Subject: Quadcopter for crop inspection in our greenhouses

Hello,

We grow tomatoes and pot plants under glass and lose too much to problems that we find late. We need a small quadcopter that flies a set route along the rows by itself, photographs the crop from above, and logs temperature, humidity and CO2. We would take 100 a year for our own sites and our fellow growers.

It goes through hatches and onto shelves that are 410 mm wide and 150 mm high, so it must fit those ready to fly. Take-off mass must stay under 1 kg. It should fly for 12 minutes on a charge.

Now and then it will touch a glass wall or a post at up to 0.5 m/s, and it should fly on. Allow for landings of 5 g on concrete. The air is warm and damp, with drips from the roof. A safety pilot must be able to stop the rotors by radio, and staff must be able to switch the drives dead by hand.

Staff must be able to change the battery with one hand and no tools. It must also charge in the craft within two hours from the adapters that we have: 19 to 24 V, 2.5 A, 5.5 x 2.1 mm barrel plug. The camera and the climate sensor get dirty and wear out, so we want to replace them without opening the body.

Each craft should cost us no more than €2,000 to have made, with all tooling paid off within the first year's hundred.

Regards,
Head of cultivation

---

Positions are from the craft's centre at floor level: x to the right, y to the nose, z up.

**What the flight and the knocks ask**

1. **Working mass: 800 g.** Hover takes 0.8 x 9.81 / 4 = 2.0 N a rotor. A 5 g landing on one skid, with half the craft on it, gives 0.8 x 9.81 x 5 / 2 = 20 N. A touch at 0.5 m/s carries 0.5 x 0.8 x 0.5² = 0.1 J. I design each guard for 25 N.

**Rotors that fit the hatch**

2. **6-inch propellers on a 190 mm square.** With guards reaching 89 mm from each axis, the width is 190 + 2 x 89 = 368 mm. 7-inch propellers with the same gaps come to about 420 mm, over the 410 mm limit. 5-inch ones fit, but hover power rises roughly with 1/diameter, to about 180 W, and flight drops to about 10 minutes.

3. **Direct-drive outrunners, 2207 size, 1,200 rpm/V.** At full throttle each draws 8.4 A: (14.8 - 8.4 x 0.2) x 1,200 = 15,700 rpm. I estimate the thrust then at 6 N, three times hover, still to be tested. Torque per ampere is 60 / (2π x 1,200) = 0.008 N m. Hover at 2.4 A therefore needs 0.019 N m of the 0.05 rated, and full throttle 0.067 of the 0.08 peak. On a full pack 10.5 A would give 0.084 N m, so the flight controller must be set to cap the throttle at 95% there: 0.95² x 0.084 = 0.076 N m. Pack and speed controller are sized without that cap. No gearbox is needed. Two 4 x 9 x 4 mm ball bearings carry each shaft.

4. **A four-cell, 2.6 Ah pack.** It holds 14.8 x 2.6 = 38.5 Wh. Using 80% at 150 W gives 12.3 minutes. Four motors at 10.5 A on a full pack draw 42 A, within the pack's 20 x 2.6 = 52 A and the speed controller's 35 A a channel.

**A flat stack under the crown**

5. **Layers: sensing module, battery, electronics.** The pack lies flat, 18.5 mm high. Standing on its 58 mm edge it would add 39.5 mm, and the craft would be 166 mm high instead of 126.5 mm.

6. **The skin is the frame.** A plate frame would still need a cover against drips. Two shells with 1.5 mm walls do both jobs and form hollow arms 15 mm wide and 26 mm deep. A 20 N landing load acts up to 121 mm out, 55 mm beyond the arm's root: 1.1 N m. In bending the upper shell alone sees under 5 MPa there; the twist from a load at a foot's inner end, 20 x 0.04 = 0.8 N m, has yet to be worked out.

7. **Nylon without moulds.** There are twelve shapes in nylon, the largest 222 mm square. Injection moulding would put twelve moulds on the first hundred craft, which must pay for them within the €2,000 limit. I sinter them in PA12. That also lets ducts, clips and the latch grow in one with their parts, and makes four different legs no dearer in tooling.

**Touching glass, landing on concrete**

8. **Part-ring guards, joined by bars.** Each covers 112 degrees on two struts, with its rail 8 mm clear of the blade tips. Full rings would add about 16 g of rail each, 64 g in all, and cost over a minute of flight. Part rings alone leave a gap of 156 mm between neighbours, where a post could reach the blades. A nylon bar, 155 mm long, 5.6 mm thick and 6 mm high, closes each gap. It turns on one screw at each end, so it can bend freely. Bars, ears and screws add 30 g in all.

9. **Three feet.** The left skid stands on two flats, from 34 to 81 mm fore and aft of centre. The right one stands on a single 20 mm flat at its middle. Three patches do not rock on uneven concrete. The legs are 7.1 mm round. Each half skid is made in one with a cup that closes round an arm's end, and the halves meet on a 3 mm dowel.

10. **Shared motor screws.** Two of each motor's four M3 screws hold it to the shell, and the other two also hold the leg. The motor stays in place when a leg comes off.

**Camera and air sensor outside the body**

11. **A fixed belly module on four silicone dampers.** A gimbal would steady the picture better, but its mass comes straight off the flight time. The camera looks down through a turret 15.5 mm above the floor. The climate board hangs in open air behind it. An outside USB cable joins module and flank, so camera and climate board can be changed with the body closed.

**Battery, power and leads**

12. **The battery slides out of the tail.** A top hatch would open the electronics to drips. One fingertip lifts a latch in the tray and draws the pack out. An XT60 plug on a floating board meets it at the nose end.

13. **Supply.** The charger gives 2 A. The power button, on top of the body, opens the main switch of the drives. The pilot's radio switch cuts all four throttles, and through a switched output of the receiver it opens that main switch too. Separate 5 V converters feed the flight controller and the computer.

14. **Leads.** Three leads run down each arm to a keyed plug, with enough slack to lift the upper shell 50 mm. A sill 7 mm high and a drain in each arm keep water from the motor pod out of the body. A 25 mm fan draws filtered air from the nose over the computer's heat spreader.

**Making**

- Shells, battery tray, dome: PA12, sintered and painted.
- Legs, guards, guard bars, module housing and lid: PA12, sintered and dyed black. The legs lie on their sides, so that the skids run along the layers.
- Electronics tray: phenolic laminate, routed in one set-up.
- Heat spreader: aluminium 6061-T6, milled.
- Light pipes: acrylic, laser-cut.
- Five own circuit boards: FR4, etched, populated and coated.
- Bought: motors, propellers, battery, speed controller, computer, receiver, cameras, range sensors, fan, connectors, dampers and fasteners.

**Assembly**

1. Fit inserts, ports, lights and sensors to the lower shell.
2. Hang the module under it.
3. Build the electronics on their tray. Lower the inlet board into its grooves, then screw the tray down.
4. Fit dome, filter, fan, power button and motors to the upper shell. Plug in the leads with the shell held 50 mm up, then close it with eight screws.
5. Pin each skid's halves together, push the skid up over its two pods, and screw it.
6. Fit guards and their bars, outside cable and battery.
7. Check the motors' directions, then fit the propellers.

For service, the battery and module need no opening of the body. The boards need the eight shell screws out and the cable tie on the left nose arm cut; the legs stay on the upper shell.

**Check against the brief**

The changes asked for here, above all a larger pack and stronger guards, are not yet in the model that follows, and hold up its release.

- Width 410 mm: met, 368 mm over the guards.
- Height 150 mm: met, 126.5 mm.
- Mass under 1 kg: to be weighed. The working figure is 800 g, but the pieces add up to an estimated 885 g without cables.
- 12 minutes: missed at the estimated mass, and to be tested. It is 12.3 minutes at 800 g. At 930 g, with cables, hover needs about 188 W, which leaves just under 10. The pack must hold 188 x 0.2 / 0.8 = 47 Wh, or 3.2 Ah, at its present mass, and even that leaves nothing over for errors in mass or hover power; whether such cells fit and give 42 A has to be worked out.
- Touching a wall at 0.5 m/s: to be worked out, then tested. Two guards share 0.1 J, but a flat wall meets them on their struts. These give less than the 4 mm that I estimate at 25 N for the rail between them, so the force passes 25 N: at 930 g it is 25 x √(930 / 800) = 27 N a guard even at the rail's give, and 38 N at half of it. The guards must be made to take that.
- Touching a post: missed where a post meets one guard alone. At 800 g it would give about 35 N, and at 930 g 35 x √(930 / 800) = 38 N, at which the rail gives 6.1 mm of the 8 mm gap. A post that meets a strut gives more: 38 x √2 = 54 N if the strut gives half as much as the rail. The bars stiffen the guards, which raises these forces further. The guards are designed for 25 N and must be worked out for them. Between two guards the bar stops the post. At 930 g the touch carries 0.5 x 0.93 x 0.5² = 0.12 J, which the bar takes at its middle with about 23 N, 10 mm of give and 27 MPa, still 43 mm from the blades. Nearer an end the bar gives less: 30 mm from a screw the force is about 35 N, of which one ear takes 35 x 117 / 147 = 28 N, so the ears must be worked out with the guards. This is to be tested too.
- 5 g landing: to be worked out, then tested. The highest leg stress is about 34 MPa at 800 g and 40 MPa at 930 g, against about 45 MPa for the nylon, if one foot takes the whole 20 N, or 23 N at 930 g, at its inner end. Landings repeat, so the legs must be worked out for fatigue, and thickened if they fall short.
- Damp and drips: to be tested. The five own boards are coated, but the bought ones may not be, and the body is not sealed. Any bare board must be coated.
- Flying the route by itself: to be tested. The craft carries a tracking camera, two range sensors and a computer for it, but it rests on their software.
- Pictures from above: met for the view, as only the skids reach below the turret; sharpness in flight is to be tested. The camera sees a tall row beside it only below its own height.
- Climate log: to be tested. The climate board has its place, but its sensors are not drawn, and the rotors stir the air that they measure. The sensors must first be chosen and drawn.
- Stop by radio: to be tested. The cut of the throttles runs through the flight controller's software, which may hang. The receiver therefore also opens the drives' main switch directly, past that software, by a lead of its own. Its output is set to act only at the pilot's command and to hold on a lost link. The pilot then has no stop, so the flight controller must land the craft by itself.
- Drives dead by hand: met with free room above the craft, missed on a shelf while the rotors turn. On the tail, between two rotors, the button would be 21 mm from the blades' circles. On top of the body it is 52 mm from them, and its head stands 6 mm above the blades, so a finger from above stays clear. No wall or post can press it there. On a shelf only 150 - 126 = 24 mm is left above it, too little for a hand over the blades: there the pilot must stop the rotors by radio before anyone reaches in. This stays open until you agree to that rule, or the craft gets a second switch clear of the blades. The price of the button's place on top is a lead to unplug when the upper shell comes off, and a sealed button on a raised seat, whose seal against drips is to be tested.
- Battery change by one hand: to be tested for latch force, and because the grip of the XT60 plug may drag the light craft along. If so, the tail needs a rest for the thumb to push against.
- Charging in two hours: to be tested. 2.6 / 2 = 1.3 hours, plus the slow end of the charge. With 3.2 Ah it is 1.6 hours plus that end. The socket fits the adapters.
- Camera and climate sensor without opening the body: met. From below, four screws free the module's housing and two the climate board.
- 100 a year at €2,000: not costed. Parts, labour and tooling must be priced. Mould-free nylon and bought motors, computer and speed controller serve it.

Another weak spot: the outside cable can snag. It runs behind the module, about 22 mm above the floor; under the turret it would hang to 9 mm. It needs a clip that holds it up under the belly.

design.py (build123d, millimetres) builds the pieces and their assembly, and ends with product, the parts list, where each made piece names the folder of its shop programs. Its other words: bodies: what moves as one, the first standing still; joins: how the copies of a body hold; joints: a tree, each at 0 in the pose drawn; after: joints that move first; holds_by: the pair that keeps a setting, or hand, or load; cables: drawn only; order: each copy with the way it comes from, and how far; show: about six seconds of the product at work; comes_out: pulls right out; in_place: wound, tied or threaded where it sits; limbs: a latch, tab or flap that bends as part of its piece; yearly: how many are made in a year; spec: the ratings, loads, sizes and flows of such a product; drives: what moves each axis; tools: tool points with their payload; balances: it walks, flies, swims or balances. Part 1 of 3:

FILE: design.py
"""Greenhouse crop inspection quadcopter: x across the skids, y from tail to nose, z up from the skids."""
from functools import cache
from math import acos, atan, cos, degrees, exp, hypot, pi, radians, sin

from build123d import *


# ---- Rotors
MOTOR_XY = 95                                   # motor axes on a 190 square
ARM_R = hypot(MOTOR_XY, MOTOR_XY)
ARMS = (225, 315, 45, 135)                      # heading of the arms of rotors 1 to 4
CORNERS = ((-1, -1), (1, -1), (1, 1), (-1, 1))  # and their side and end
SENSES = (-1, 1, -1, 1)                         # +1 is anticlockwise from above
MOTOR_Z = 95.5                                  # seat of the motors
BELL_D, MOTOR_H, MOTOR_BASE_T = 28, 16.5, 3
MOTOR_PCD, MOTOR_HOLES = 16, (45, -45, 135, -135)   # 16 x 16 M3 motor base; the first two lie outboard
PROP_D, PROP_PITCH, PROP_HUB_D, PROP_HUB_H = 152, 102, 13, 7    # 6 x 4 inch
PROP_Z = MOTOR_Z + MOTOR_H

# ---- Airframe
WALL, PLAY, SLIDE, LEAD_IN = 1.5, 0.2, 0.35, 0.4    # room on each side of a fixed and of a sliding fit
BELLY_Z, ARM_UNDER, SEAM_Z, ARM_TOP = 53, 76.5, 83, 102.5
ARM_HALF, ARM_END = 7.5, 124                    # half width and end of an arm in plan
WAIST, WAIST_R = 38, 60
TAIL_Y, NOSE_Y = -66, 73
END_HALF, END_R, ROOT_AT, ROOT_R = 27, 16, 66, 8
SHOULDER_R, UNDER_R = 4, 2
HUMP_H, HUMP_Y, HUMP_HALF, HUMP_TAIL, HUMP_NOSE = 13.5, 25, 42, 69, 47
FLUTE_AT, FLUTE_W, FLUTE_L, FLUTE_DEPTH = (36, -58), 11, 15, 3     # valleys between the tail and its arms
TUB = (((0, -67.5), 150), ((34.5, -64), 13), ((39, 0), 500), ((35.5, 66.5), 13), ((0, 70), 150))   # corners and radii at its top
TUB_TOP, TUB_TAPER, TUB_R, FLARE_R = 79.5, 4, 8, 8
TAIL_SEAM_Z, TAIL_SEAM_FLAT, TAIL_SEAM_END = 91.5, 16, 42
COVER_END, COVER_R = 96, 4                      # the lower shell closes the arms out to here
DOUBLER_L, DOUBLER_T, DOUBLER_TOP = 16, 1.2, 87     # the arm's walls are thicker where it ends
LIP_T, LIP_H = 1, 2
SHELL_SCREWS, BOSS_D, SHELL_SEAT = ((62, 0), (90, 3.2)), 6, SEAM_Z - 2.5    # along each arm, and aside to let the motor's plug pass
GILLS, GILL_W, GILL_DEPTH = (95, 102), 2.4, 1.8     # blind grooves across each arm
GILL_ROOF, GILL_RUN, SILL_H, DRAIN_D = 3.3, 7, 7, 2.5       # the thick roof under them; sill and drain that keep spray from the pod out of the body
OUTLET_AT, OUTLET_L, OUTLET_W = 76, 17, 2.8     # cooling air leaves under the tail arms
POD_D, POD_BORE, POD_FLOOR, POD_RIM = 32, 29.4, 2, 106.5
VENTS, VENT_R, VENT_D, LEAD_NOTCH_W, LEAD_NOTCH_R = (-90, 0, 90), 10.8, 6.5, 7.5, 25     # under the windows of a motor's base; way in for its leads and their plug, on edge
PLUG_LANE = 6                                   # left for that plug between the thick edges of the notch
BROW_W, BROW_Y, BROW_Z, BROW_H = 34, 81, 76.5, 11
EYE_Y, EYE_Z, EYE_TILT, EYE_W, EYE_H, EYE_L = 76.5, 61.5, 30, 20, 6.5, 10.5      # face of the tracking camera, under the brow
DOME_Y, DOME_TOP, DOME_FLAT_R, DOME_FOOT_R, DOME_FOOT_Z, DOME_HOLE = -23, 120.5, 9, 21.5, 105.5, 24
JACK_X, PORT_Z, JACK_D, BUTTON_D = 16, 83.5, 8, 5
BUTTON_Y, BUTTON_Z, BUTTON_SEAT_D = 9, 116.4, 14        # the power button's seat on the crown, raised to shed drips
GUSSET_T, GUSSET_PITCH, GUSSET_TOP, GUSSET_END = 2, 15, 90, -30     # a gusset on each side of the socket, from the tail wall onto the roof of the bay
PIPE_T, GREEN_PITCH, GREEN_W, VIOLET_X, VIOLET_Z, VIOLET_W = 1.5, 6.6, 4, -30, 86, 3
TIE_AT, TIE_W = 82.5, 2.5
FLANKS = (-1, 1, -1, 1)                         # the side of each arm that its motor leads follow
CLIP_AT, CLIP_ACROSS, CLIP_Z, PHASE_D, LEAD_PITCH = 72, 4.7, 93, 1.8, 2     # where the three leads are clipped to that side
CLIP_W, CLIP_T, CLIP_CATCH = 6, 1.2, 1.4
SENSOR_AT = 74                                  # downward range sensor in the left nose arm, Wi-Fi antenna in the right one

PANEL_W, PANEL_TOP, PANEL_R, PANEL_Y = 65, 77.3, 9.5, -54       # end panel of the battery

# ---- Battery bay
CELL_W, CELL_H, CELL_R, CELL_TAIL, CELL_NOSE = 58, 18.5, 4, -44, 47
STEP_W, STEP_Z, STEP_TAIL = 48, 65, -59         # the pack's protection board lies in a step, over the latch
SLED_Z, SLED_T, SLED_WALL, SLED_TOP, SLED_R, SLED_LEAD = 55.8, 1, 1.5, 70, 5, 2
SLED_HALF, SLED_NOSE = CELL_W / 2 + PLAY + SLED_WALL, CELL_NOSE + PLAY + SLED_LEAD + 0.5
TAPE_T = 0.5
CELL_Z = SLED_Z + SLED_T + TAPE_T
BAY_TOP = PANEL_TOP + SLIDE                     # a tenth of the pack's height is left for it to swell
BAY_HALF, BAY_R, BAY_NOSE, CANOPY_Z, CANOPY_T, MOUTH_L, MOUTH_FLARE = CELL_W / 2 + 0.5, 5.5, 50, 66, 1, 8, 1.2
RAIL_X, RAIL_W, BAY_RIBS = 13, 4, (-14, 10, 36)
LATCH_ROOT, LATCH_KEEL, LATCH_W, LATCH_T, LATCH_Z = -20, 7, 18, 2.2, BELLY_Z + 0.2
LATCH_KNEE, LATCH_FACE, LATCH_TIP, PAD_Z = CELL_TAIL - 1, -50.5, -60, 58.5      # the tongue steps up to a pad at the back of the finger pocket
LATCH_CATCH, LATCH_SPARE, LATCH_SWING = 1.4, 0.6, 4             # depth of the catch, the battery's travel past it, degrees to the stop
LATCH_SLOT, BARB_W, POCKET_W = 21, 3.5, 31
INLET_Z, INLET_Y, INLET_W, INLET_H, INLET_L, INLET_DEPTH = 66, 59, 16, 8.2, 11.5, 7.7     # XT60 plug on the inlet board
INLET_BOARD_W, INLET_BOARD_T, INLET_UNDER, INLET_TAB_W, INLET_TAB_TOP, INLET_FLOAT = 40, 2, 57, 32, 85.3, 0.3
BATTERY_POLE, POLE_HOLE, WIRE_Z, WIRE_D, WIRE_HOLE, PIGTAIL_X, PIGTAIL_PITCH = 3.6, 4.5, 82.6, 3.4, 2.5, -10.9, 3

# ---- Electronics
TRAY_Z, TRAY_T, TRAY_HALF, TRAY_TAIL, TRAY_NOSE = 80.5, 1.5, 33, -46, 63
TRAY_TOP = TRAY_Z + TRAY_T
TRAY_SCREWS = [(x, y) for x in (-32, 32) for y in (-42, 52)]
PCB_T = 1.6
STACK_Y, STACK_PITCH = -19, 30.5                # 30.5 mm controller stack, M3
STACK = [(x * STACK_PITCH / 2, y * STACK_PITCH / 2) for x in (-1, 1) for y in (-1, 1)]
SPACER_H, GROMMET_H, GROMMET_NECK, GROMMET_FOOT = 4, 7.3, 4.2, 4.5
ESC_W, ESC_L, ESC_Z = 41, 44, TRAY_TOP + SPACER_H
FC_W, FC_L, FC_Z = 48, 44, ESC_Z + PCB_T + GROMMET_FOOT
CARD_W, CARD_L, CARD_Y = 65, 30, 33             # power board, computer and heat spreader
CARD = [(x * 29, y * 11.5) for x in (-1, 1) for y in (-1, 1)]       # 58 x 23 pattern, M2.5
POWER_Z, POST_H = TRAY_TOP + SPACER_H, 11
COMPUTER_Z = POWER_Z + PCB_T + POST_H
CHIP_H, PAD_T = 1.2, 0.8
SPREADER_Z = COMPUTER_Z + PCB_T + CHIP_H + PAD_T
SPREADER_BASE, SPREADER_H, FIN_T, FIN_PITCH, FINS = 1.5, 9, 1.2, 5.4, 9
FAN_W, FAN_T, FAN_Y, FAN_Z, DUCT_T = 25, 7, 51, 98.5, 1.2
INTAKE_Z, INTAKE_W, INTAKE_H, INTAKE_PITCH, INTAKE_SLOTS, FILTER_W, FILTER_T = 95.5, 3, 13, 4.6, 5, 26, 4
BARO_AT = (12, 7)
LIGHT_Y, LIGHT_Z, LIGHT_T = -55, 88, 1          # face and middle of the light board
LIGHT_HOLES = ((-22.5, -2), (-9, -2))
SH_PITCH, PH_PITCH, XH_PITCH = 1, 2, 2.5        # JST SH, PH and XH sockets
# Mouths of the sockets on the boards' edges: x, y, and the heading that they face
POWER_PORTS = {"battery": (-20, -15, -90), "controller": (-10.4, -15, -90), "button": (11.5, -15, -90), "charger": (20, -15, -90), "computer": (20, 15, 90), "receiver": (32.5, -4, 0)}
FC_PORTS = {"motors": (5, -22, -90), "lights": (-6, -22, -90), "power": (-6, 22, 90), "computer": (5, 22, 90), "receiver": (24, 0, 0), "ranger": (-24, 0, 180)}
LIGHT_PORT, CLIMATE_PORT = (-15.5, 3), (-11, -7.5)
THROTTLE_X = FC_PORTS["motors"][0]              # its mate on the speed controller
COMPUTER_PORTS = {"serial": (5, -15, -90), "supply": (20, 15, 90), "ranger": (-20, 15, 90), "usb": (-32.5, 0, 180), "camera": (32.5, 4, 0), "fan": (32.5, -4, 0)}
AERIAL_AT, CAPACITOR_Y = (20, -10), 10
MR30_W, MR30_T, MR30_PITCH, MR30_H, MR30_NOSE = 11.5, 5.2, 3.5, 9, 5       # keyed three-pole motor connectors
MR30_X, MR30_Y = 27.5, 9.5
RECEIVER_AT = (29, 7)
USB_Y, USB_Z, USB_FACE = 23, 64.5, -38.5
USB_BODY, USB_SHELL = (7.2, 6, 12), (3, 3.4, 9.2)
USB_LEAD_X = USB_FACE + 5.2
RANGER_W, RANGER_L, RANGER_T = 13.8, 6.8, 2.6

# ---- Legs and guards
LEG_D, LEG_XY, SKID_X = 7, 84, 90.5
# Centre lines of the half skids: corner points, then their bend radii
LOOP = (((LEG_XY, LEG_XY, 70), (LEG_XY, LEG_XY, 49), (88, 94, 31), (SKID_X, 94, LEG_D / 2), (SKID_X, 30, LEG_D / 2), (89.5, 13, 17), (89.5, 0, 17)), (14, 16, 13, 12, 10))
VEE = (((LEG_XY, LEG_XY, 70), (LEG_XY, LEG_XY, 57), (SKID_X, 17, LEG_D / 2), (SKID_X, 0, LEG_D / 2)), (20, 20))
DOWEL_D, DOWEL_L, DOWEL_HOLE = 3, 12, 3.3
COLLAR_AT, COLLAR_HALF, MOUNT_TOP = 107, 9.2, 104
# Sections of a mount: z, half width at the collar, centre of its round end from the motor axis, radius
MOUNT = ((75, 7.4, -15.5, 7.6), (76.5, 8.7, -14, 9.2), (79, 9.2, -10.5, 10.3), (83, 9.2, -5.8, 12.4), (89, 9.2, -1.4, 15.8), (93, COLLAR_HALF, 0, 17.6))
FLARE = ((66, 3.5, 3.5), (70, 3.9, 3.7), (73, 5.4, 4.8), (75.5, 8.2, 7))   # z, half length, half width
COLLAR_SCREW_AT, COLLAR_SCREW_Z = 112.5, 86
COLLAR_BOSS_D = 5                               # the motor's plug passes over it
MOUNT_SEAT = 3
PLENUM = ((84, -5, 9.6), (90.5, -0.8, 14.2))    # hollow under a motor: z, centre, radius
SOCKET_END, SOCKET_W, SOCKET_Z, GUARD_SCREW_R = 23.5, 11, 90.5, 20.6
HEEL_L, HEEL_PLAY = 3, 0.15                     # a strut's tenon in the floor of its socket
STRUT_W, STRUT_ROOT, STRUT_UNDER, STRUT_TOP, STRUT_KNEE, STRUT_RISE = 7, 17.5, 94, 103, 45, 4.5
GUARD_SCREW_Z = (STRUT_UNDER + STRUT_TOP) / 2
RAIL_R, RAIL_T, RAIL_UNDER, RAIL_TOP, RAIL_SPAN = 84, 2.6, 116, 126.5, 112
POST_R, POST_W, POST_T, RIM_R, RIM_T = 82, 6.2, 5.4, 89, 2
RIM_INSIDE = 79.5                               # the rim's inner flange, above the blades
# Bars between the guards: distance from the motor axes, section, underside, screw's distance from the strut, and what lies beyond the screw
BAR_AT, BAR_W, BAR_H, BAR_UNDER, BAR_PIN, BAR_END = 84.5, 5.6, 6, 117.5, 21.5, 4

# ---- Belly module
BOX_W, BOX_L, BOX_R, BOX_X, BOX_Y = 73, 61, 6, 0, 40.5
FACET_W, FACET_L = 5, 14                        # its front corners are cut off
BOX_UNDER, BOX_SEAM, BOX_TOP, BOX_WALL = 35.5, 43.5, 49, 1.2
TURRET_AT, TURRET_D, TURRET_UNDER = (-5, 33), 31.5, 15.5
DAMPERS = [(x, y) for x in (-22, 22) for y in (25, 54)]
DAMPER_D, DAMPER_NECK, DAMPER_LIP_D, DAMPER_LIP_T = 9.5, 6, 7.6, 1
BOX_SCREWS = [(BOX_X + s * x, y) for s in (-1, 1) for x, y in ((31, 40), (28, 63))]
BOX_SCREW_Z = BOX_UNDER + 0.5                   # their heads stand proud
CAMERA_Z, CAMERA_T, CAMERA_PITCH = 41.4, 1.2, 28
CAMERA_SCREWS = [(TURRET_AT[0] + s * CAMERA_PITCH / 2, TURRET_AT[1] + s * CAMERA_PITCH / 2) for s in (-1, 1)]
HUB_X, HUB_PORT_Z = 23, 39.7
CLIMATE_AT, CLIMATE_Z, CLIMATE_W, CLIMATE_L, CLIMATE_T = (17, 19), 27.2, 38, 24, 1
CLIMATE_HOLES = ((-1, -5), (14, 8))
CLIMATE_LEAD = (CLIMATE_AT[0] + CLIMATE_PORT[0], 14)

# ---- Holes for fasteners
M2_FREE, M2_COARSE, KEY_HOLE = 2.4, 2.6, 3
M25_FREE, M3_FREE, ST_FREE, ST_PILOT = 2.9, 3.4, 2.5, 1.7
INSERT_D, INSERT_L, HEAD_ROOM, ST_DEPTH = 3, 4, 4.8, 6.5

UP = (Align.CENTER, Align.CENTER, Align.MIN)
DOWN = (Align.CENTER, Align.CENTER, Align.MAX)
FAR = 400


def on_arm(along, across=0, heading=45):
    """The point so far along an arm and so far to its left."""
    a = radians(heading)
    return along * cos(a) - across * sin(a), along * sin(a) + across * cos(a)


def arms(along, z, across=0):
    """That place on each of the four arms, with x pointing outward."""
    return [Rot(0, 0, a) * Pos(along, across, z) for a in ARMS]


def shell_screws(z):
    """The screws that join the shells."""
    return [Rot(0, 0, a) * Pos(along, -side * aside, z) for along, aside in SHELL_SCREWS for a, side in zip(ARMS, FLANKS)]


def at_height(points, z, y=0):
    return [(px, py + y, z) for px, py in points]


def block(x0, x1, y0, y1, z0, z1):
    return Solid.make_box(x1 - x0, y1 - y0, z1 - z0, Plane((x0, y0, z0)))


def rod(d, start, way, length):
    return Solid.make_cylinder(d / 2, length, Plane(start, z_dir=way))


def lead_in(d, mouth, way):
    """The chamfer at the mouth of a bore that runs that way."""
    return Solid.make_cone(d / 2 + LEAD_IN, d / 2 - LEAD_IN, 2 * LEAD_IN, Plane(mouth, z_dir=way))


# ================================================================ Skin of the airframe

@cache
def rounded_outline(right, inset=0):
    """An outline from the corners of its right half, tail first, each with its radius."""
    corners = [*right, *(((-x, y), r) for (x, y), r in reversed(right) if x)]
    with BuildSketch() as outline:
        Polygon(*(p for p, _ in corners), align=None)
        for p, r in corners:
            fillet(outline.vertices().sort_by_distance((*p, 0))[0], r)
        if inset:
            offset(amount=-inset)
    return outline.sketch


def plan(inset=0):
    """The body and its four arms from above."""
    flank = WAIST - hypot(ARM_HALF, ARM_HALF)
    arm = [((WAIST, flank), WAIST_R), (on_arm(ARM_END, -ARM_HALF), 6), (on_arm(ARM_END, ARM_HALF), 6), (on_arm(ROOT_AT, ARM_HALF), ROOT_R)]
    return rounded_outline((((END_HALF, TAIL_Y), END_R), *(((x, -y), r) for (x, y), r in reversed(arm)), *arm, ((END_HALF, NOSE_Y), END_R)), inset)


def crown_height(x, y):
    """The top of the shell: level on the arms, a broad hump over the electronics."""
    length = HUMP_NOSE if y > HUMP_Y else HUMP_TAIL
    flute = FLUTE_DEPTH * exp(-((abs(x) - FLUTE_AT[0]) / FLUTE_W) ** 2 - ((y - FLUTE_AT[1]) / FLUTE_L) ** 2)
    return ARM_TOP + HUMP_H * exp(-abs(x / HUMP_HALF) ** 5 - ((y - HUMP_Y) / length) ** 4) - flute


@cache
def sky(drop=0):
    """All that lies above the crown, lowered by drop."""
    grid = range(-102, 103, 6)
    crown = Face.make_surface_from_array_of_points([[(x, y, crown_height(x, y) - drop) for x in grid] for y in grid], tol=0.05, min_deg=3, max_deg=3)
    return Solid.extrude(crown, (0, 0, 40))


@cache
def tub(inset=0):
    """The belly: barrel-sided, tapered, and flaring out into the undersides of the arms."""
    with BuildPart() as bowl:
        extrude(Pos(0, 0, TUB_TOP + inset) * rounded_outline(TUB, inset), TUB_TOP - BELLY_Z, dir=(0, 0, -1))
        draft([f for f in bowl.faces() if abs(f.normal_at().Z) < 0.5], Plane.XY.offset(TUB_TOP + inset), -TUB_TAPER)
        with Locations((0, 0, TUB_TOP + inset)):
            Box(120, 180, 2, align=UP)
        fillet(bowl.faces().sort_by(Axis.Z)[0].edges(), TUB_R - inset)
        fillet([e for e in bowl.edges() if abs(e.center().Z - TUB_TOP - inset) < 0.01 and abs(e.center().X) < 50 and abs(e.center().Y) < 80], FLARE_R + inset)
    return bowl.part


@cache
def slab(inset=0, under=0):
    """Body and arms from their underside up; with an inset, the room inside."""
    with BuildPart() as body:
        extrude(Pos(0, 0, ARM_UNDER + max(inset, 0)) * plan(inset), 50, dir=(0, 0, 1))
        if under:
            fillet(body.faces().sort_by(Axis.Z)[0].edges(), under)
    return body.part


@cache
def upper_skin(inset=0):
    with BuildPart() as body:
        add(slab(inset, 0 if inset else UNDER_R) - sky(inset))
        fillet(body.faces().filter_by(GeomType.BSPLINE).sort_by(SortBy.AREA)[-1].edges(), SHOULDER_R - inset)
    return body.part


@cache
def lower_skin(inset=0):
    with BuildPart() as body:
        add(tub(inset))
        if inset:
            add(block(-FAR, FAR, -FAR, FAR, ARM_UNDER + inset, ARM_TOP))
        else:
            add(slab(-PLAY, UNDER_R + 0.8))
        extrude(plan(inset), TAIL_SEAM_Z + 2 + inset, dir=(0, 0, 1), mode=Mode.INTERSECT)
    return body.part


@cache
def panel_zone(gap=0):
    """The end of the tub that belongs to the battery."""
    with BuildPart() as zone:
        with BuildSketch(Plane.XZ.offset(-PANEL_Y - gap)):
            with Locations((0, PANEL_TOP - 25)):
                RectangleRounded(PANEL_W + 2 * gap, 50 + 2 * gap, PANEL_R + gap)
        extrude(amount=30)
    return zone.part


@cache
def lower_zone():
    """All below the seam, which is level but for an arch over the ports."""
    bend = (TAIL_SEAM_FLAT + TAIL_SEAM_END) / 2
    with BuildPart() as zone:
        with BuildSketch(Plane.XY.offset(BELLY_Z - 5)):
            Rectangle(2 * COVER_END, 2 * COVER_END, rotation=45)
        extrude(amount=SEAM_Z - BELLY_Z + 5)
        fillet(zone.faces().sort_by(Axis.Z)[-1].edges(), COVER_R)
        with BuildSketch(Plane.XZ.offset(45)):
            with BuildLine():
                Bezier((TAIL_SEAM_END, SEAM_Z), (bend + 3, SEAM_Z), (bend + 3, TAIL_SEAM_Z), (TAIL_SEAM_FLAT, TAIL_SEAM_Z))
                Polyline((TAIL_SEAM_FLAT, TAIL_SEAM_Z), (0, TAIL_SEAM_Z), (0, SEAM_Z - 2), (TAIL_SEAM_END, SEAM_Z - 2), (TAIL_SEAM_END, SEAM_Z))
            make_face()
            mirror(about=Plane.YZ)
        extrude(amount=30)
    return zone.part


@cache
def pipe_windows():
    """Notches in the tail for the light pipes."""
    with BuildPart() as windows:
        with Locations(*[(s * GREEN_PITCH / 2, TAIL_Y, TAIL_SEAM_Z - PIPE_T - 0.1) for s in (-1, 1)]):
            Box(GREEN_W + 2 * PLAY, 10, PIPE_T + 1, align=UP)
        with Locations((VIOLET_X, TAIL_Y + 4, VIOLET_Z - PIPE_T)):
            Box(VIOLET_W + 2 * PLAY, 10, PIPE_T + 2 * PLAY, align=UP)
    return windows.part


# ================================================================ Made pieces

def lead_clip(side):
    """A barbed finger that keeps a motor's leads against that wall of an arm along x"""
    face, under, top = CLIP_ACROSS - PHASE_D / 2 - 0.1, CLIP_Z - LEAD_PITCH - PHASE_D / 2 - PLAY, ARM_TOP + 5
    with BuildPart() as clip:
        with BuildSketch(Plane.YZ.offset(CLIP_AT)):
            Polygon(*((side * y, z) for y, z in ((face - CLIP_T, top), (face - CLIP_T, under - 2.5), (face, under - 2.5), (face + CLIP_CATCH, under - 0.5),
                                                 (face + CLIP_CATCH, under), (face, under), (face, top))), align=None)
        extrude(amount=CLIP_W / 2, both=True)
    return clip.part


def fan_duct():
    """From the slots in the nose, through the filter, to the fan. The filter is pushed in from below, and the fan snaps in beside it"""
    half, under, front, filter_back = FAN_W / 2 + PLAY, FAN_Z - FAN_W / 2, FAN_Y + FAN_T + PLAY, NOSE_Y - WALL - FILTER_T
    with BuildPart() as duct:
        add(block(-half - DUCT_T, half + DUCT_T, FAN_Y - PLAY - DUCT_T, NOSE_Y, under, DOME_TOP))
        add(block(-half, half, FAN_Y - PLAY, front, under, under + FAN_W + 0.1), mode=Mode.SUBTRACT)
        add(block(DUCT_T - half, half - DUCT_T, FAN_Y - 2, FAN_Y, under, under + FAN_W + 0.1), mode=Mode.SUBTRACT)
        add(block(-half, half, front, filter_back - DUCT_T, under + DUCT_T, DOME_TOP), mode=Mode.SUBTRACT)
        add(block(DUCT_T - half, half - DUCT_T, front, filter_back, under + DUCT_T, DOME_TOP), mode=Mode.SUBTRACT)
        add(block(-half, half, filter_back, NOSE_Y, under, DOME_TOP), mode=Mode.SUBTRACT)
        with Locations((0, FAN_Y + FAN_T / 2, under)):
            with GridLocations(0, FAN_T - 2, 1, 2):                 # slits free a finger in each wall
                Box(FAR, 0.8, 15, align=UP, mode=Mode.SUBTRACT)
        with BuildSketch(Plane.XZ.offset(-FAN_Y - FAN_T / 2)):
            Polygon((half + DUCT_T, under), (half - 0.8, under), (half - 0.8, under - 0.4), (half, under - 2), (half + DUCT_T, under - 2), align=None)
            mirror(about=Plane.YZ)
        extrude(amount=FAN_T / 2 - 1.4, both=True)
    return duct.part


@cache
def make_upper_shell():
    with BuildPart() as roof:
        with BuildSketch(Plane.XZ):
            Polygon((GILLS[0] - 2 * GILL_RUN, ARM_TOP), (GILLS[0] - GILL_RUN / 2, ARM_TOP - GILL_ROOF), (GILLS[1] + GILL_RUN / 2, ARM_TOP - GILL_ROOF), (GILLS[1] + 2 * GILL_RUN, ARM_TOP), align=None)
        extrude(amount=ARM_HALF, both=True)
        with Locations((GILLS[1], 0, ARM_TOP)):                     # it runs on to the pod on both sides of the leads' notch
            with GridLocations(0, ARM_HALF + PLUG_LANE / 2, 1, 2):
                Box(ARM_END - GILLS[1], ARM_HALF - PLUG_LANE / 2, GILL_ROOF, align=(Align.MIN, Align.CENTER, Align.MAX))
    with BuildPart() as fittings:
        with Locations(*shell_screws(SEAM_Z)):
            Cylinder(BOSS_D / 2, 35, align=UP)
        with Locations(*arms(COLLAR_SCREW_AT, COLLAR_SCREW_Z)):
            Cylinder(COLLAR_BOSS_D / 2, 2 * ARM_HALF, rotation=(90, 0, 0))
        with Locations(*arms(COVER_END + WALL / 2, ARM_UNDER)):
            Box(WALL, 2 * ARM_HALF, WALL + SILL_H, align=UP)
        with Locations(*[p for s in (-1, 1) for p in arms(COVER_END - 1, DOUBLER_TOP, s * (ARM_HALF - WALL))]):
            Box(DOUBLER_L, 2 * DOUBLER_T, DOUBLER_TOP - ARM_UNDER, align=DOWN)
        add([Rot(0, 0, a) * roof.part for a in ARMS])
        add([Rot(0, 0, a) * lead_clip(side) for a, side in zip(ARMS, FLANKS)])
        add(fan_duct())
    with BuildPart() as pod:
        Cylinder(POD_D / 2, POD_RIM - MOTOR_Z + POD_FLOOR, align=UP)
        fillet(pod.faces().sort_by(Axis.Z)[-1].edges(), 0.8)
    with BuildPart() as shell:
        add(upper_skin())
        with Locations(*arms(ARM_R, MOTOR_Z - POD_FLOOR)):
            add(pod.part)
        with Locations((0, BUTTON_Y, BUTTON_Z)):                    # seat of the power button
            Cylinder(BUTTON_SEAT_D / 2, 3, align=DOWN)
        add(upper_skin(WALL) - fittings.part, mode=Mode.SUBTRACT)
        add(lower_zone(), mode=Mode.SUBTRACT)
        with Locations(*arms(ARM_R, MOTOR_Z)):
            Cylinder(POD_BORE / 2, MOTOR_H, align=UP, mode=Mode.SUBTRACT)
            add(lead_in(POD_BORE, (0, 0, POD_RIM - MOTOR_Z), (0, 0, -1)), mode=Mode.SUBTRACT)
            # Room for the shaft's clip, screw holes, vents, and the notch that the plug and the leads go down in
            Cylinder(4, 3 * POD_FLOOR, mode=Mode.SUBTRACT)
            with PolarLocations(MOTOR_PCD / 2, 4, MOTOR_HOLES[0]):
                Cylinder(M3_FREE / 2, 3 * POD_FLOOR, mode=Mode.SUBTRACT)
            with Locations(*[on_arm(VENT_R, 0, a) for a in VENTS]):
                Cylinder(VENT_D / 2, 3 * POD_FLOOR, mode=Mode.SUBTRACT)
            with Locations((LEAD_NOTCH_W / 2 - LEAD_NOTCH_R, 0)):
                Cylinder(LEAD_NOTCH_W / 2, MOTOR_H, align=UP, mode=Mode.SUBTRACT)
                Box(LEAD_NOTCH_R - LEAD_NOTCH_W, LEAD_NOTCH_W, MOTOR_H, align=(Align.MIN, Align.CENTER, Align.MIN), mode=Mode.SUBTRACT)
        with Locations(*shell_screws(SEAM_Z)):
            Cylinder(INSERT_D / 2, INSERT_L + 1.5, align=UP, mode=Mode.SUBTRACT)
        with Locations(*arms(COLLAR_SCREW_AT, COLLAR_SCREW_Z)):
            Cylinder(ST_PILOT / 2, 4 * ARM_HALF, rotation=(90, 0, 0), mode=Mode.SUBTRACT)
        with Locations(*arms(COVER_END + WALL + DRAIN_D, ARM_UNDER)):
            Cylinder(DRAIN_D / 2, 3 * WALL, mode=Mode.SUBTRACT)
        for a in ARMS:
            with BuildSketch(Plane.XZ.rotated((0, 0, a))):
                with Locations(*[(along, ARM_TOP) for along in GILLS]):
                    SlotOverall(2 * GILL_DEPTH, GILL_W, rotation=90)
            extrude(amount=1.5 * ARM_HALF, both=True, mode=Mode.SUBTRACT)
        with Locations((0, DOME_Y, ARM_TOP)):
            Cylinder(DOME_HOLE / 2, 20, align=UP, mode=Mode.SUBTRACT)
        with Locations((0, BUTTON_Y, BUTTON_Z - WALL)):
            Cylinder(BUTTON_SEAT_D / 2 - WALL, 3, align=DOWN, mode=Mode.SUBTRACT)
            Cylinder(BUTTON_D / 2 + PLAY, 4 * WALL, mode=Mode.SUBTRACT)
        with BuildSketch(Plane.XZ.offset(-NOSE_Y)):                 # intake of the cooling air
            with Locations((0, INTAKE_Z)):
                with GridLocations(INTAKE_PITCH, 0, INTAKE_SLOTS, 1):
                    SlotOverall(INTAKE_H, INTAKE_W, rotation=90)
        extrude(amount=2 * WALL, both=True, mode=Mode.SUBTRACT)
    return shell.part


def trough(half, under, top, radius):
    """A section across the bay, with round lower corners."""
    with BuildSketch() as section:
        with Locations((0, (under + top) / 2)):
            Rectangle(2 * half, top - under)
        fillet(section.vertices().group_by(Axis.Y)[0], radius)
    return section.sketch


def across_bay(y):
    return Plane.XZ.offset(-y)


def bay_room(wall=0):
    """The tunnel that the battery runs in: its sides and shoulders guide the tray from end to end"""
    with BuildPart() as room:
        with BuildSketch(across_bay(PANEL_Y - 1)):
            add(trough(SLED_HALF + SLIDE + wall, SLED_Z - SLIDE, SLED_TOP + SLIDE + wall, SLED_R + SLIDE))
            with Locations((0, BAY_TOP - 2 * BAY_R + wall / 2)):
                RectangleRounded(2 * (BAY_HALF + wall), 4 * BAY_R + wall, BAY_R + wall)
        extrude(amount=PANEL_Y - 1 - BAY_NOSE)
    return room.part


def eye_place():
    """The face of the tracking camera, which looks along its y."""
    return Pos(0, EYE_Y, EYE_Z) * Rot(-EYE_TILT, 0, 0)


@cache
def make_lower_shell():
    floor, bay_side, slot_half, sill = BELLY_Z + WALL, SLED_HALF + SLIDE, INLET_BOARD_W / 2 + INLET_FLOAT, LATCH_FACE - LATCH_SPARE
    with BuildPart() as fittings:
        add(bay_room(CANOPY_T) & block(-FAR, FAR, PANEL_Y, FAR, CANOPY_Z, FAR))
        add(block(-22, 22, TAIL_Y, CELL_TAIL + 2, BAY_TOP - 1, FAR), mode=Mode.SUBTRACT)     # room to fit the socket
        add(block(-INLET_W / 2 - 1, INLET_W / 2 + 1, CELL_NOSE - 0.5, FAR, BAY_TOP - 1, FAR), mode=Mode.SUBTRACT)       # and to lower the inlet
        for s in (-1, 1):                                           # gussets that take the push on the charge plug
            with BuildSketch(Plane.YZ.offset(JACK_X + s * GUSSET_PITCH / 2)):
                Polygon((TAIL_Y, BAY_TOP), (GUSSET_END, BAY_TOP), (GUSSET_END, TRAY_Z - 0.5), (TRAY_TAIL, TRAY_Z - 0.5), (TAIL_Y, GUSSET_TOP), align=None)
            extrude(amount=GUSSET_T / 2, both=True)
        with Locations(*shell_screws(SEAM_Z)):
            Cylinder(BOSS_D / 2 + 0.6, SEAM_Z - ARM_UNDER, align=DOWN)
        with Locations(*at_height(TRAY_SCREWS, TRAY_Z)):
            Cylinder(BOSS_D / 2, 8, align=DOWN)
            with Locations((0, 0, -8)):
                Sphere(BOSS_D / 2 - 0.1)
        for s in (-1, 1):
            with Locations(*[(s * (BAY_HALF + 6), y, BELLY_Z) for y in BAY_RIBS]):          # ribs that carry the tunnel
                Box(12, 1.4, SLED_TOP + 2 - BELLY_Z, align=UP)
            with Locations((s * (BAY_HALF + 6), PANEL_Y + MOUTH_L / 2 + 1, CANOPY_Z)):      # its mouth
                Box(12, MOUTH_L + 2, SLED_TOP + 3 - CANOPY_Z, align=UP)
            with Locations((s * (BATTERY_POLE + WIRE_D / 2 + 0.9), CARD_Y, BAY_TOP)):       # cheeks that keep the battery leads clear of the tray's edges
                Box(1, 24, CANOPY_T + 2.5, align=UP)
            with Locations((s * (slot_half - 0.3), INLET_Y + INLET_BOARD_T / 2, BELLY_Z)):  # grooves of the inlet board, tied to the nose
                Box(3.4, INLET_BOARD_T + 3.4, TRAY_Z - 0.5 - BELLY_Z, align=UP)
                Box(1.6, 12, ARM_UNDER - BELLY_Z, align=(Align.CENTER, Align.MIN, Align.MIN))
        add(block(-WAIST - 2, -bay_side, USB_Y - 4.7, USB_Y + 4.7, USB_Z - 7.7, USB_Z + 7.7))
        for x, z in LIGHT_HOLES:
            add(rod(5, (x, LIGHT_Y, LIGHT_Z + z), (0, -1, 0), 12))
        add(eye_place() * block(-EYE_W / 2 - 1.4, EYE_W / 2 + 1.4, -EYE_L - 1, 0, -EYE_H / 2 - 1.4, EYE_H / 2 + 1.4))
        add(bay_room(), mode=Mode.SUBTRACT)
        for y, flare in ((PANEL_Y, MOUTH_FLARE), (PANEL_Y + MOUTH_L, -0.1)):                # lead-in
            with BuildSketch(across_bay(y)):
                add(trough(bay_side + flare, SLED_Z + 1, SLED_TOP + SLIDE + flare, SLED_R))
        loft(mode=Mode.SUBTRACT)
        with Locations(*[(s * RAIL_X, (PANEL_Y + CELL_NOSE) / 2, BELLY_Z) for s in (-1, 1)]):       # rails that the tray slides on
            Box(RAIL_W, CELL_NOSE - PANEL_Y, SLED_Z - BELLY_Z, align=UP)
    with BuildPart() as lip:
        with BuildSketch(Plane.XY.offset(SEAM_Z - LIP_H)):
            add(plan(WALL - 0.5))
            add(plan(WALL + PLAY + LIP_T), mode=Mode.SUBTRACT)
        extrude(amount=LIP_H)
        with BuildSketch(Plane.XY.offset(SEAM_Z)):
            add(plan(WALL + PLAY))
            add(plan(WALL + PLAY + LIP_T), mode=Mode.SUBTRACT)
        extrude(amount=LIP_H)
        reach = 2 * SHELL_SCREWS[1][0] - BOSS_D - 2
        Box(reach, reach, FAR, rotation=(0, 0, 45), mode=Mode.INTERSECT)
        add(block(-TAIL_SEAM_END, TAIL_SEAM_END, -FAR, -45, 0, FAR), mode=Mode.SUBTRACT)
    with BuildPart() as brow:                                       # carries the forward range sensor
        with Locations((0, BROW_Y - 9, BROW_Z)):
            Box(BROW_W, 18, BROW_H)
        fillet(brow.edges(), 3)
    with BuildPart() as shell:
        add(lower_skin() & lower_zone())
        add(brow.part)
        with Locations(*at_height(DAMPERS, BELLY_Z)):
            Cylinder(DAMPER_D / 2 + 1, WALL, align=UP)
        add(lower_skin(WALL) - fittings.part, mode=Mode.SUBTRACT)
        add(lip.part)
        add(panel_zone(SLIDE), mode=Mode.SUBTRACT)
        add(pipe_windows(), mode=Mode.SUBTRACT)
        add(rod(JACK_D + 2 * PLAY, (JACK_X, TAIL_Y - 1, PORT_Z), (0, 1, 0), 5), mode=Mode.SUBTRACT)
        add(eye_place() * block(-EYE_W / 2 - PLAY, EYE_W / 2 + PLAY, -EYE_L, 0, -EYE_H / 2 - PLAY, EYE_H / 2 + PLAY), mode=Mode.SUBTRACT)
        with Locations((USB_FACE, USB_Y, USB_Z)):
            Box(4 * USB_SHELL[0], USB_SHELL[1] + 2 * PLAY, USB_SHELL[2] + 2 * PLAY, mode=Mode.SUBTRACT)
        # The battery's latch lies in a slot of the floor, and its barbs drop in behind the ends of the rails
        add(block(-LATCH_SLOT / 2, LATCH_SLOT / 2, PANEL_Y - 1, LATCH_ROOT + LATCH_KEEL + 1, BELLY_Z - 1, floor + 0.5), mode=Mode.SUBTRACT)
        with BuildSketch(Plane.YZ):
            Polygon((sill, floor - 0.5), (LATCH_KNEE + 1, floor - 0.5), (LATCH_KNEE + 7, SLED_Z + 0.1), (sill, SLED_Z + 0.1), align=None)
            Polygon((PANEL_Y, SLED_Z - 1), (PANEL_Y + 2, SLED_Z + 0.1), (PANEL_Y, SLED_Z + 0.1), align=None)
        extrude(amount=RAIL_X + RAIL_W / 2 + PLAY, both=True, mode=Mode.SUBTRACT)
        # Holes and pockets
        with Locations(*shell_screws(SEAM_Z)):
            Cylinder(M2_COARSE / 2, 12, align=DOWN, mode=Mode.SUBTRACT)
        with Locations(*shell_screws(SHELL_SEAT)):
            Cylinder(HEAD_ROOM / 2, 12, align=DOWN, mode=Mode.SUBTRACT)
        with Locations(*at_height(TRAY_SCREWS, TRAY_Z)):
            Cylinder(INSERT_D / 2, INSERT_L + 1.5, align=DOWN, mode=Mode.SUBTRACT)
        with Locations(*at_height(DAMPERS, floor)):
            Cylinder(DAMPER_NECK / 2, 2 * WALL, align=DOWN, mode=Mode.SUBTRACT)
            Cylinder(DAMPER_LIP_D / 2 + 0.4, 1.5, align=UP, mode=Mode.SUBTRACT)
        with BuildSketch(Plane.YZ):                                 # the inlet board floats in its grooves, so that the battery finds it
            Polygon(*((INLET_Y + INLET_BOARD_T / 2 + s * (INLET_BOARD_T / 2 + gap), z) for s in (-1, 1)
                      for gap, z in ((PLAY, INLET_UNDER - INLET_FLOAT), (PLAY, TRAY_Z - 2), (PLAY + 2 * LEAD_IN, TRAY_Z))[::s]), align=None)
        extrude(amount=slot_half, both=True, mode=Mode.SUBTRACT)
        for x, z in LIGHT_HOLES:
            add(rod(ST_PILOT, (x, LIGHT_Y, LIGHT_Z + z), (0, -1, 0), ST_DEPTH), mode=Mode.SUBTRACT)
        with Locations((USB_FACE + USB_SHELL[0], USB_Y, USB_Z)):    # the socket comes from the bay, with its lead up through the slot
            Box(6, USB_BODY[1] + 2 * PLAY, USB_BODY[2] + 2 * PLAY, align=(Align.MIN, Align.CENTER, Align.CENTER), mode=Mode.SUBTRACT)
        with Locations((USB_LEAD_X, USB_Y, USB_Z)):
            Box(3.4, USB_BODY[1] + 2 * PLAY, 9, align=UP, mode=Mode.SUBTRACT)
        with Locations((0, BROW_Y - WALL, BROW_Z)):
            Box(RANGER_W + 2 * PLAY, 14.5, RANGER_L + 2 * PLAY, align=(Align.CENTER, Align.MAX, Align.CENTER), mode=Mode.SUBTRACT)
        add(block(-3, 3, NOSE_Y, BROW_Y + 1, BROW_Z - 1.8, BROW_Z + 1.8), mode=Mode.SUBTRACT)
        add(eye_place() * block(1.5, 9, -EYE_L - 2, -EYE_L + 1, -1.8, 1.8), mode=Mode.SUBTRACT)      # passes the camera's plug
        with Locations(arms(SENSOR_AT, ARM_UNDER)[3]):              # window of the downward range sensor
            Box(6.4, 4, 3 * WALL, mode=Mode.SUBTRACT)
        with Locations(*arms(OUTLET_AT, ARM_UNDER)[:2]):
            with GridLocations(0, OUTLET_W + 1.6, 1, 2):
                Box(OUTLET_L, OUTLET_W, 3 * WALL, mode=Mode.SUBTRACT)
        with Locations((0, BAY_NOSE + 4, BELLY_Z)):                 # drain slots
            with GridLocations(10, 0, 3, 1):
                Box(2, 6, 3 * WALL, mode=Mode.SUBTRACT)
    return shell.part


def battery_latch():
    """A tongue under the tray, with a pad and two barbs. One fingertip in the pocket presses the pad up to its stop, hooks behind the end panel and draws the battery"""
    top, barb_z = LATCH_Z + LATCH_T, SLED_Z - LATCH_CATCH
    with BuildPart() as latch:
        with BuildSketch(Plane.YZ) as tongue:
            Polygon((LATCH_ROOT + LATCH_KEEL - 2, LATCH_Z), (LATCH_ROOT + LATCH_KEEL, SLED_Z + 0.5), (LATCH_ROOT, SLED_Z + 0.5), (LATCH_ROOT, top), (LATCH_KNEE, top), (LATCH_KNEE, PAD_Z + LATCH_T),
                    (LATCH_TIP, PAD_Z + LATCH_T), (LATCH_TIP, PAD_Z), (LATCH_KNEE - LATCH_T, PAD_Z), (LATCH_KNEE - LATCH_T, LATCH_Z), align=None)
            fillet(tongue.vertices().sort_by_distance((LATCH_KNEE - LATCH_T, LATCH_Z, 0))[0], 3)
            fillet(tongue.vertices().sort_by_distance((LATCH_KNEE - LATCH_T, PAD_Z, 0))[0], 1.5)
            fillet(tongue.vertices().sort_by_distance((LATCH_ROOT, top, 0))[0], 0.8)
        extrude(amount=LATCH_W / 2, both=True)
        add(block(-RAIL_X, RAIL_X, LATCH_FACE, LATCH_KNEE, PAD_Z - 1, PAD_Z + LATCH_T) - block(-LATCH_W / 2, LATCH_W / 2, -FAR, LATCH_KNEE - 1, 0, PAD_Z))
        for s in (-1, 1):
            with BuildSketch(Plane.YZ.offset(s * RAIL_X)):
                Polygon((LATCH_FACE, barb_z), (LATCH_FACE + 1.5, barb_z), (LATCH_KNEE, SLED_Z + 0.8), (LATCH_KNEE, PAD_Z + LATCH_T), (LATCH_FACE, PAD_Z + LATCH_T), align=None)
            extrude(amount=BARB_W / 2, both=True)
    return latch.part


@cache
def make_battery_tray():
    floor, half = SLED_Z + SLED_T, CELL_W / 2 + PLAY
    stop = PAD_Z + LATCH_T + (LATCH_ROOT - LATCH_TIP) * sin(radians(LATCH_SWING))
    with BuildPart() as sled:
        with BuildSketch(across_bay(PANEL_Y - 0.5)):
            add(trough(SLED_HALF, SLED_Z, SLED_TOP, SLED_R))
        extrude(amount=PANEL_Y - 0.5 - SLED_NOSE)
        chamfer(sled.faces().sort_by(Axis.Y)[-1].edges(), SLED_LEAD)
    with BuildPart() as hollow:
        with BuildSketch(across_bay(CELL_NOSE + PLAY)):
            add(trough(half, floor, PANEL_TOP + 1, CELL_R))
        extrude(amount=CELL_NOSE + PLAY - PANEL_Y)
        add(tub(WALL) & block(-half + 1, half - 1, -FAR, PANEL_Y, floor, PANEL_TOP - WALL - 1))
        add(block(-STEP_W / 2 - PLAY, STEP_W / 2 + PLAY, STEP_TAIL - PLAY, PANEL_Y, STEP_Z, PANEL_TOP + 1))
        add(block(-FAR, FAR, -FAR, PANEL_Y - 1, stop, stop + 1.3), mode=Mode.SUBTRACT)      # shelf that stops the latch
        add(block(-FAR, FAR, CELL_TAIL - PLAY - SLED_WALL, CELL_TAIL - PLAY, floor, stop), mode=Mode.SUBTRACT)      # wall behind the cells
    with BuildPart() as tray:
        add(lower_skin() & panel_zone())                            # end panel
        add(sled.part)
        add(hollow.part, mode=Mode.SUBTRACT)
        # Notch for the inlet, finger pocket, and room for the latch
        add(block(-INLET_W / 2 - 1.2, INLET_W / 2 + 1.2, CELL_NOSE, FAR, INLET_Z - INLET_H / 2 - 1.2, FAR), mode=Mode.SUBTRACT)
        add(block(-POCKET_W / 2, POCKET_W / 2, LATCH_TIP - 0.6, LATCH_ROOT, BELLY_Z - 1, stop), mode=Mode.SUBTRACT)
        add(block(-POCKET_W / 2 - 1, POCKET_W / 2 + 1, LATCH_TIP - 4.5, LATCH_TIP - 0.6, floor - 1, stop) & tub(0.5))       # the face that the finger pulls on
        add(battery_latch())
    return tray.part


@cache
def make_dome():
    with BuildPart() as cap:
        with BuildSketch(Plane.XZ):
            with BuildLine():
                Polyline((DOME_FOOT_R, DOME_FOOT_Z), (0, DOME_FOOT_Z), (0, DOME_TOP), (DOME_FLAT_R - 3, DOME_TOP))
                Spline((DOME_FLAT_R - 3, DOME_TOP), (DOME_FLAT_R + 2.5, DOME_TOP - 2.3), (DOME_FOOT_R, DOME_FOOT_Z), tangents=((1, 0), (1, -1.15)))
            make_face()
        revolve(axis=Axis.Z)
        add(Pos(0, -DOME_Y, 0.05) * sky(), mode=Mode.INTERSECT)     # its foot follows the shell
        with Locations((0, 0, DOME_FOOT_Z)):                        # spigot
            Cylinder(DOME_HOLE / 2 - PLAY, DOME_TOP - DOME_FOOT_Z - 4, align=UP)
        chamfer(cap.edges().filter_by(GeomType.CIRCLE).sort_by(Axis.Z)[0], LEAD_IN)
        with BuildSketch(Plane.XZ):
            Polygon((0, DOME_FOOT_Z), (DOME_HOLE / 2 - WALL, DOME_FOOT_Z), (DOME_HOLE / 2 - WALL, DOME_TOP - 4), (DOME_FLAT_R - 1, DOME_TOP - WALL), (0, DOME_TOP - WALL), align=None)
        revolve(axis=Axis.Z, mode=Mode.SUBTRACT)
    return cap.part


def mount_section(z, half, centre, radius):
    """A teardrop from the collar on the arm to a round end under the motor."""
    back = COLLAR_AT - ARM_R
    lean = pi - atan(half / (centre - back)) - acos(radius / hypot(centre - back, half))
    u, v = centre + radius * cos(lean), radius * sin(lean)
    with BuildSketch(Plane.XY.offset(z)) as section:
        with BuildLine():
            Polyline((u, v), (back, half), (back, -half), (u, -v))
            ThreePointArc((u, -v), (centre + radius, 0), (u, v))
        make_face()
    return section.sketch.face()


@cache
def mount():
    """The cup round an arm's end, about the motor axis, with x outward along the arm."""
    back, leg, slot = COLLAR_AT - ARM_R, hypot(LEG_XY, LEG_XY) - ARM_R, STRUT_W / 2 + HEEL_PLAY
    with BuildPart() as socket:                                     # takes a strut of the guard
        add(block(POD_D / 2 - 3, SOCKET_END, -SOCKET_W / 2, SOCKET_W / 2, SOCKET_Z, STRUT_TOP))
        fillet(socket.edges().filter_by(Axis.Y).group_by(Axis.X)[-1], 2)
    with BuildPart() as cup:
        loft([mount_section(*row) for row in MOUNT])
        extrude(mount_section(*MOUNT[-1]), MOUNT_TOP - MOUNT[-1][0], dir=(0, 0, 1))
        with BuildSketch(Plane.XZ):                                 # the collar drops to the top of the arm
            Polygon((back - 1, ARM_TOP - 1), (back + 8, ARM_TOP - 0.5), (back + 13, MOUNT_TOP + 0.5), (back - 1, MOUNT_TOP + 0.5), align=None)
        extrude(amount=POD_D, both=True, mode=Mode.SUBTRACT)
        for z, length, width in FLARE:
            with BuildSketch(Plane((leg, 0, z))):
                Ellipse(length, width)
        loft()
        for turn in (-45, 45):
            add(Rot(0, 0, turn) * socket.part)
            add(Rot(0, 0, turn) * block(STRUT_ROOT - HEEL_PLAY, FAR, -slot, slot, STRUT_UNDER, FAR), mode=Mode.SUBTRACT)
            add(Rot(0, 0, turn) * block(STRUT_ROOT - HEEL_PLAY, STRUT_ROOT + HEEL_L + HEEL_PLAY, -slot, slot, SOCKET_Z - 1, FAR), mode=Mode.SUBTRACT)
            add(Rot(0, 0, turn) * rod(M2_FREE, (GUARD_SCREW_R, -SOCKET_W / 2, GUARD_SCREW_Z), (0, 1, 0), SOCKET_W), mode=Mode.SUBTRACT)
        # Room for the arm and its pod
        with Locations((0, 0, MOTOR_Z - POD_FLOOR)):
            Cylinder(POD_D / 2 + PLAY, MOTOR_H, align=UP, mode=Mode.SUBTRACT)
        add(lead_in(POD_D + 2 * PLAY, (0, 0, MOUNT_TOP), (0, 0, -1)), mode=Mode.SUBTRACT)
        with BuildSketch(Plane.XY.offset(ARM_UNDER - SLIDE)):
            with Locations((ARM_END + PLAY - ARM_R - 20, 0)):
                RectangleRounded(40, 2 * (ARM_HALF + PLAY), 5.5)
        extrude(amount=30, mode=Mode.SUBTRACT)
        with Locations(*[(*on_arm(MOTOR_PCD / 2, 0, a), MOTOR_Z - POD_FLOOR) for a in MOTOR_HOLES[2:]]):
            Cylinder(3.3, 5, align=DOWN, mode=Mode.SUBTRACT)        # the inner motor screws back out into these, turned through the key holes
            Cylinder(KEY_HOLE / 2, 20, align=DOWN, mode=Mode.SUBTRACT)
        with Locations(*[(*on_arm(MOTOR_PCD / 2, 0, a), MOTOR_Z - POD_FLOOR) for a in MOTOR_HOLES[:2]]):
            Cylinder(M3_FREE / 2, MOUNT_SEAT, align=DOWN, mode=Mode.SUBTRACT)
            with Locations((0, 0, -MOUNT_SEAT)):
                Cylinder(3.5, 15, align=DOWN, mode=Mode.SUBTRACT)
        # The motor's cooling air passes down through the vents into a hollow, and leaves by the screws' wells
        with BuildPart(mode=Mode.SUBTRACT):
            for z, centre, radius in PLENUM:
                with BuildSketch(Plane((centre, 0, z))):
                    Circle(radius)
            loft()
            split(bisect_by=Plane.YZ.offset(ARM_END + PLAY + WALL - ARM_R))
        with Locations(*[(*on_arm(VENT_R, 0, a), MOTOR_Z - POD_FLOOR) for a in VENTS]):
            Cylinder(VENT_D / 2, MOUNT_SEAT + 0.2, align=DOWN, mode=Mode.SUBTRACT)
        for s in (-1, 1):
            add(rod(ST_FREE, (COLLAR_SCREW_AT - ARM_R, 0, COLLAR_SCREW_Z), (0, s, 0), POD_D), mode=Mode.SUBTRACT)
            add(rod(HEAD_ROOM, (COLLAR_SCREW_AT - ARM_R, s * COLLAR_HALF, COLLAR_SCREW_Z), (0, s, 0), POD_D), mode=Mode.SUBTRACT)
    return cup.part

def bent_line(corners, radii):
    """Straights between the corners, joined by arcs."""
    points, edges = [Vector(p) for p in corners], []
    here = points[0]
    for before, corner, after, radius in zip(points, points[1:], points[2:], radii):
        a, b = (before - corner).normalized(), (after - corner).normalized()
        half = radians(a.get_angle(b)) / 2
        reach = radius * cos(half) / sin(half)
        crest = corner + (a + b).normalized() * (radius / sin(half) - radius)
        edges += [Edge.make_line(here, corner + a * reach), Edge.make_three_point_arc(corner + a * reach, crest, corner + b * reach)]
        here = corner + b * reach
    return Wire([*edges, Edge.make_line(here, points[-1])])


@cache
def leg(shape):
    """A mount with its half of a skid, as it stands at the right of the nose."""
    corners, radii = shape
    with BuildPart() as half:
        with BuildSketch(Plane(corners[0])):
            Circle(LEG_D / 2 + 0.05)
        sweep(path=bent_line(corners, radii))
        add(Pos(MOTOR_XY, MOTOR_XY, 0) * Rot(0, 0, 45) * mount())
        add(rod(DOWEL_HOLE, corners[-1], (0, 1, 0), DOWEL_L / 2 + 0.5), mode=Mode.SUBTRACT)
        add(lead_in(DOWEL_HOLE, corners[-1], (0, 1, 0)), mode=Mode.SUBTRACT)
    return half.part


def mirrored(shape, *planes):
    with BuildPart() as other:
        add(shape)
        for plane in planes:
            mirror(about=plane, mode=Mode.REPLACE)
    return other.part


def make_right_nose_leg():
    return mirrored(leg(VEE))


def make_right_tail_leg():
    return mirrored(leg(VEE), Plane.XZ)


def make_left_nose_leg():
    return mirrored(leg(LOOP), Plane.YZ)


def make_left_tail_leg():
    return mirrored(leg(LOOP), Plane.YZ, Plane.XZ)


def make_guard():
    """About the motor axis, with x outward along the arm."""
    outer, heel, knee = POST_R + POST_W, STRUT_ROOT + HEEL_L, STRUT_TOP + STRUT_RISE / 2
    with BuildPart() as strut:
        with BuildSketch(Plane.XZ) as side:
            Polygon((STRUT_ROOT, STRUT_UNDER), (STRUT_KNEE, STRUT_UNDER), (outer, STRUT_UNDER + STRUT_RISE), (outer, RAIL_TOP - 1.2), (RAIL_R + 0.2, RAIL_TOP - 1.2),
                    (RAIL_R + 0.2, RAIL_UNDER + 4), (POST_R, RAIL_UNDER - 4), (POST_R, knee), (STRUT_KNEE, STRUT_TOP), (STRUT_ROOT, STRUT_TOP), align=None)
            for x, z, radius in ((outer, STRUT_UNDER + STRUT_RISE, 10), (POST_R, knee, 4), (POST_R, RAIL_UNDER - 4, 10), (STRUT_KNEE, STRUT_UNDER, 200), (STRUT_KNEE, STRUT_TOP, 200)):
                fillet(side.vertices().sort_by_distance((x, z, 0))[0], radius)
        extrude(amount=STRUT_W, both=True)
        with BuildSketch(Plane.XY.offset(SOCKET_Z)):                # it tapers from the socket to the post, in plan
            Polygon((0, 0), (RIM_R, 0), (RIM_R, POST_T / 2), (STRUT_KNEE, STRUT_W / 2), (0, STRUT_W / 2), align=None)
            mirror(about=Plane.XZ)
        extrude(amount=RAIL_TOP - SOCKET_Z, dir=(0, 0, 1), mode=Mode.INTERSECT)
        chamfer([e for e in strut.edges() if abs(e.center().Y) > 1 and STRUT_ROOT + 1 < e.center().X and e.center().Z < RAIL_TOP - 1.5
                 and not (abs(e.center().X - STRUT_KNEE) < 0.01 and e.length > STRUT_W)], 0.6)
        with BuildPart() as tenon:
            add(block(STRUT_ROOT, heel, -STRUT_W / 2, STRUT_W / 2, SOCKET_Z, STRUT_UNDER + 1))
            chamfer(tenon.faces().sort_by(Axis.Z)[0].edges(), LEAD_IN)
        add(rod(M2_FREE, (GUARD_SCREW_R, -STRUT_W, GUARD_SCREW_Z), (0, 1, 0), 2 * STRUT_W), mode=Mode.SUBTRACT)
    with BuildPart() as guard:
        with BuildSketch(Plane.XZ.rotated((0, 0, -RAIL_SPAN / 2))) as rail:
            Polygon((RAIL_R, RAIL_UNDER), (RAIL_R + RAIL_T, RAIL_UNDER), (RAIL_R + RAIL_T, RAIL_TOP - RIM_T - 1), (RIM_R, RAIL_TOP - RIM_T - 0.4), (RIM_R, RAIL_TOP - 0.9),
                    (RAIL_R + 1, RAIL_TOP), (RIM_INSIDE, RAIL_TOP), (RIM_INSIDE, RAIL_TOP - RIM_T), (RAIL_R, RAIL_TOP - RIM_T - 1.5), align=None)
            fillet(rail.vertices().sort_by_distance((RAIL_R + RAIL_T, RAIL_TOP - RIM_T - 1, 0))[0], 1)
        revolve(axis=Axis.Z, revolution_arc=RAIL_SPAN)
        for turn in (-45, 45):
            add(Rot(0, 0, turn) * strut.part)
        for s in (-1, 1):                                           # ears that carry the bars to the next guards
            with Locations(Rot(0, 0, 45 * s) * Pos(BAR_AT, s * (BAR_PIN + BAR_END + 1) / 2, BAR_UNDER)):
                Box(BAR_W, BAR_PIN + BAR_END - 1, SOCKET_W - BAR_H, align=DOWN)
            with Locations(Rot(0, 0, 45 * s) * Pos(BAR_AT, s * BAR_PIN, BAR_UNDER)):
                Cylinder(M2_FREE / 2, 20, mode=Mode.SUBTRACT)
    return guard.part


def make_guard_bar():
    """Closes the gap between two guards; along y, about its middle."""
    pin = MOTOR_XY - BAR_PIN
    with BuildPart() as bar:
        with BuildSketch(Plane.XY.offset(BAR_UNDER)):
            SlotOverall(2 * (pin + BAR_END), BAR_W, rotation=90)
        extrude(amount=BAR_H)
        with Locations(*[(0, s * pin, BAR_UNDER) for s in (-1, 1)]):
            Cylinder(M2_FREE / 2, 20, mode=Mode.SUBTRACT)
    return bar.part


def box_outline(inset=0):
    half, rear, front = BOX_W / 2, BOX_Y - BOX_L / 2, BOX_Y + BOX_L / 2
    return Pos(BOX_X, 0) * rounded_outline((((half, rear), BOX_R), ((half, front - FACET_L), BOX_R), ((half - FACET_W, front), BOX_R - 2)), inset)
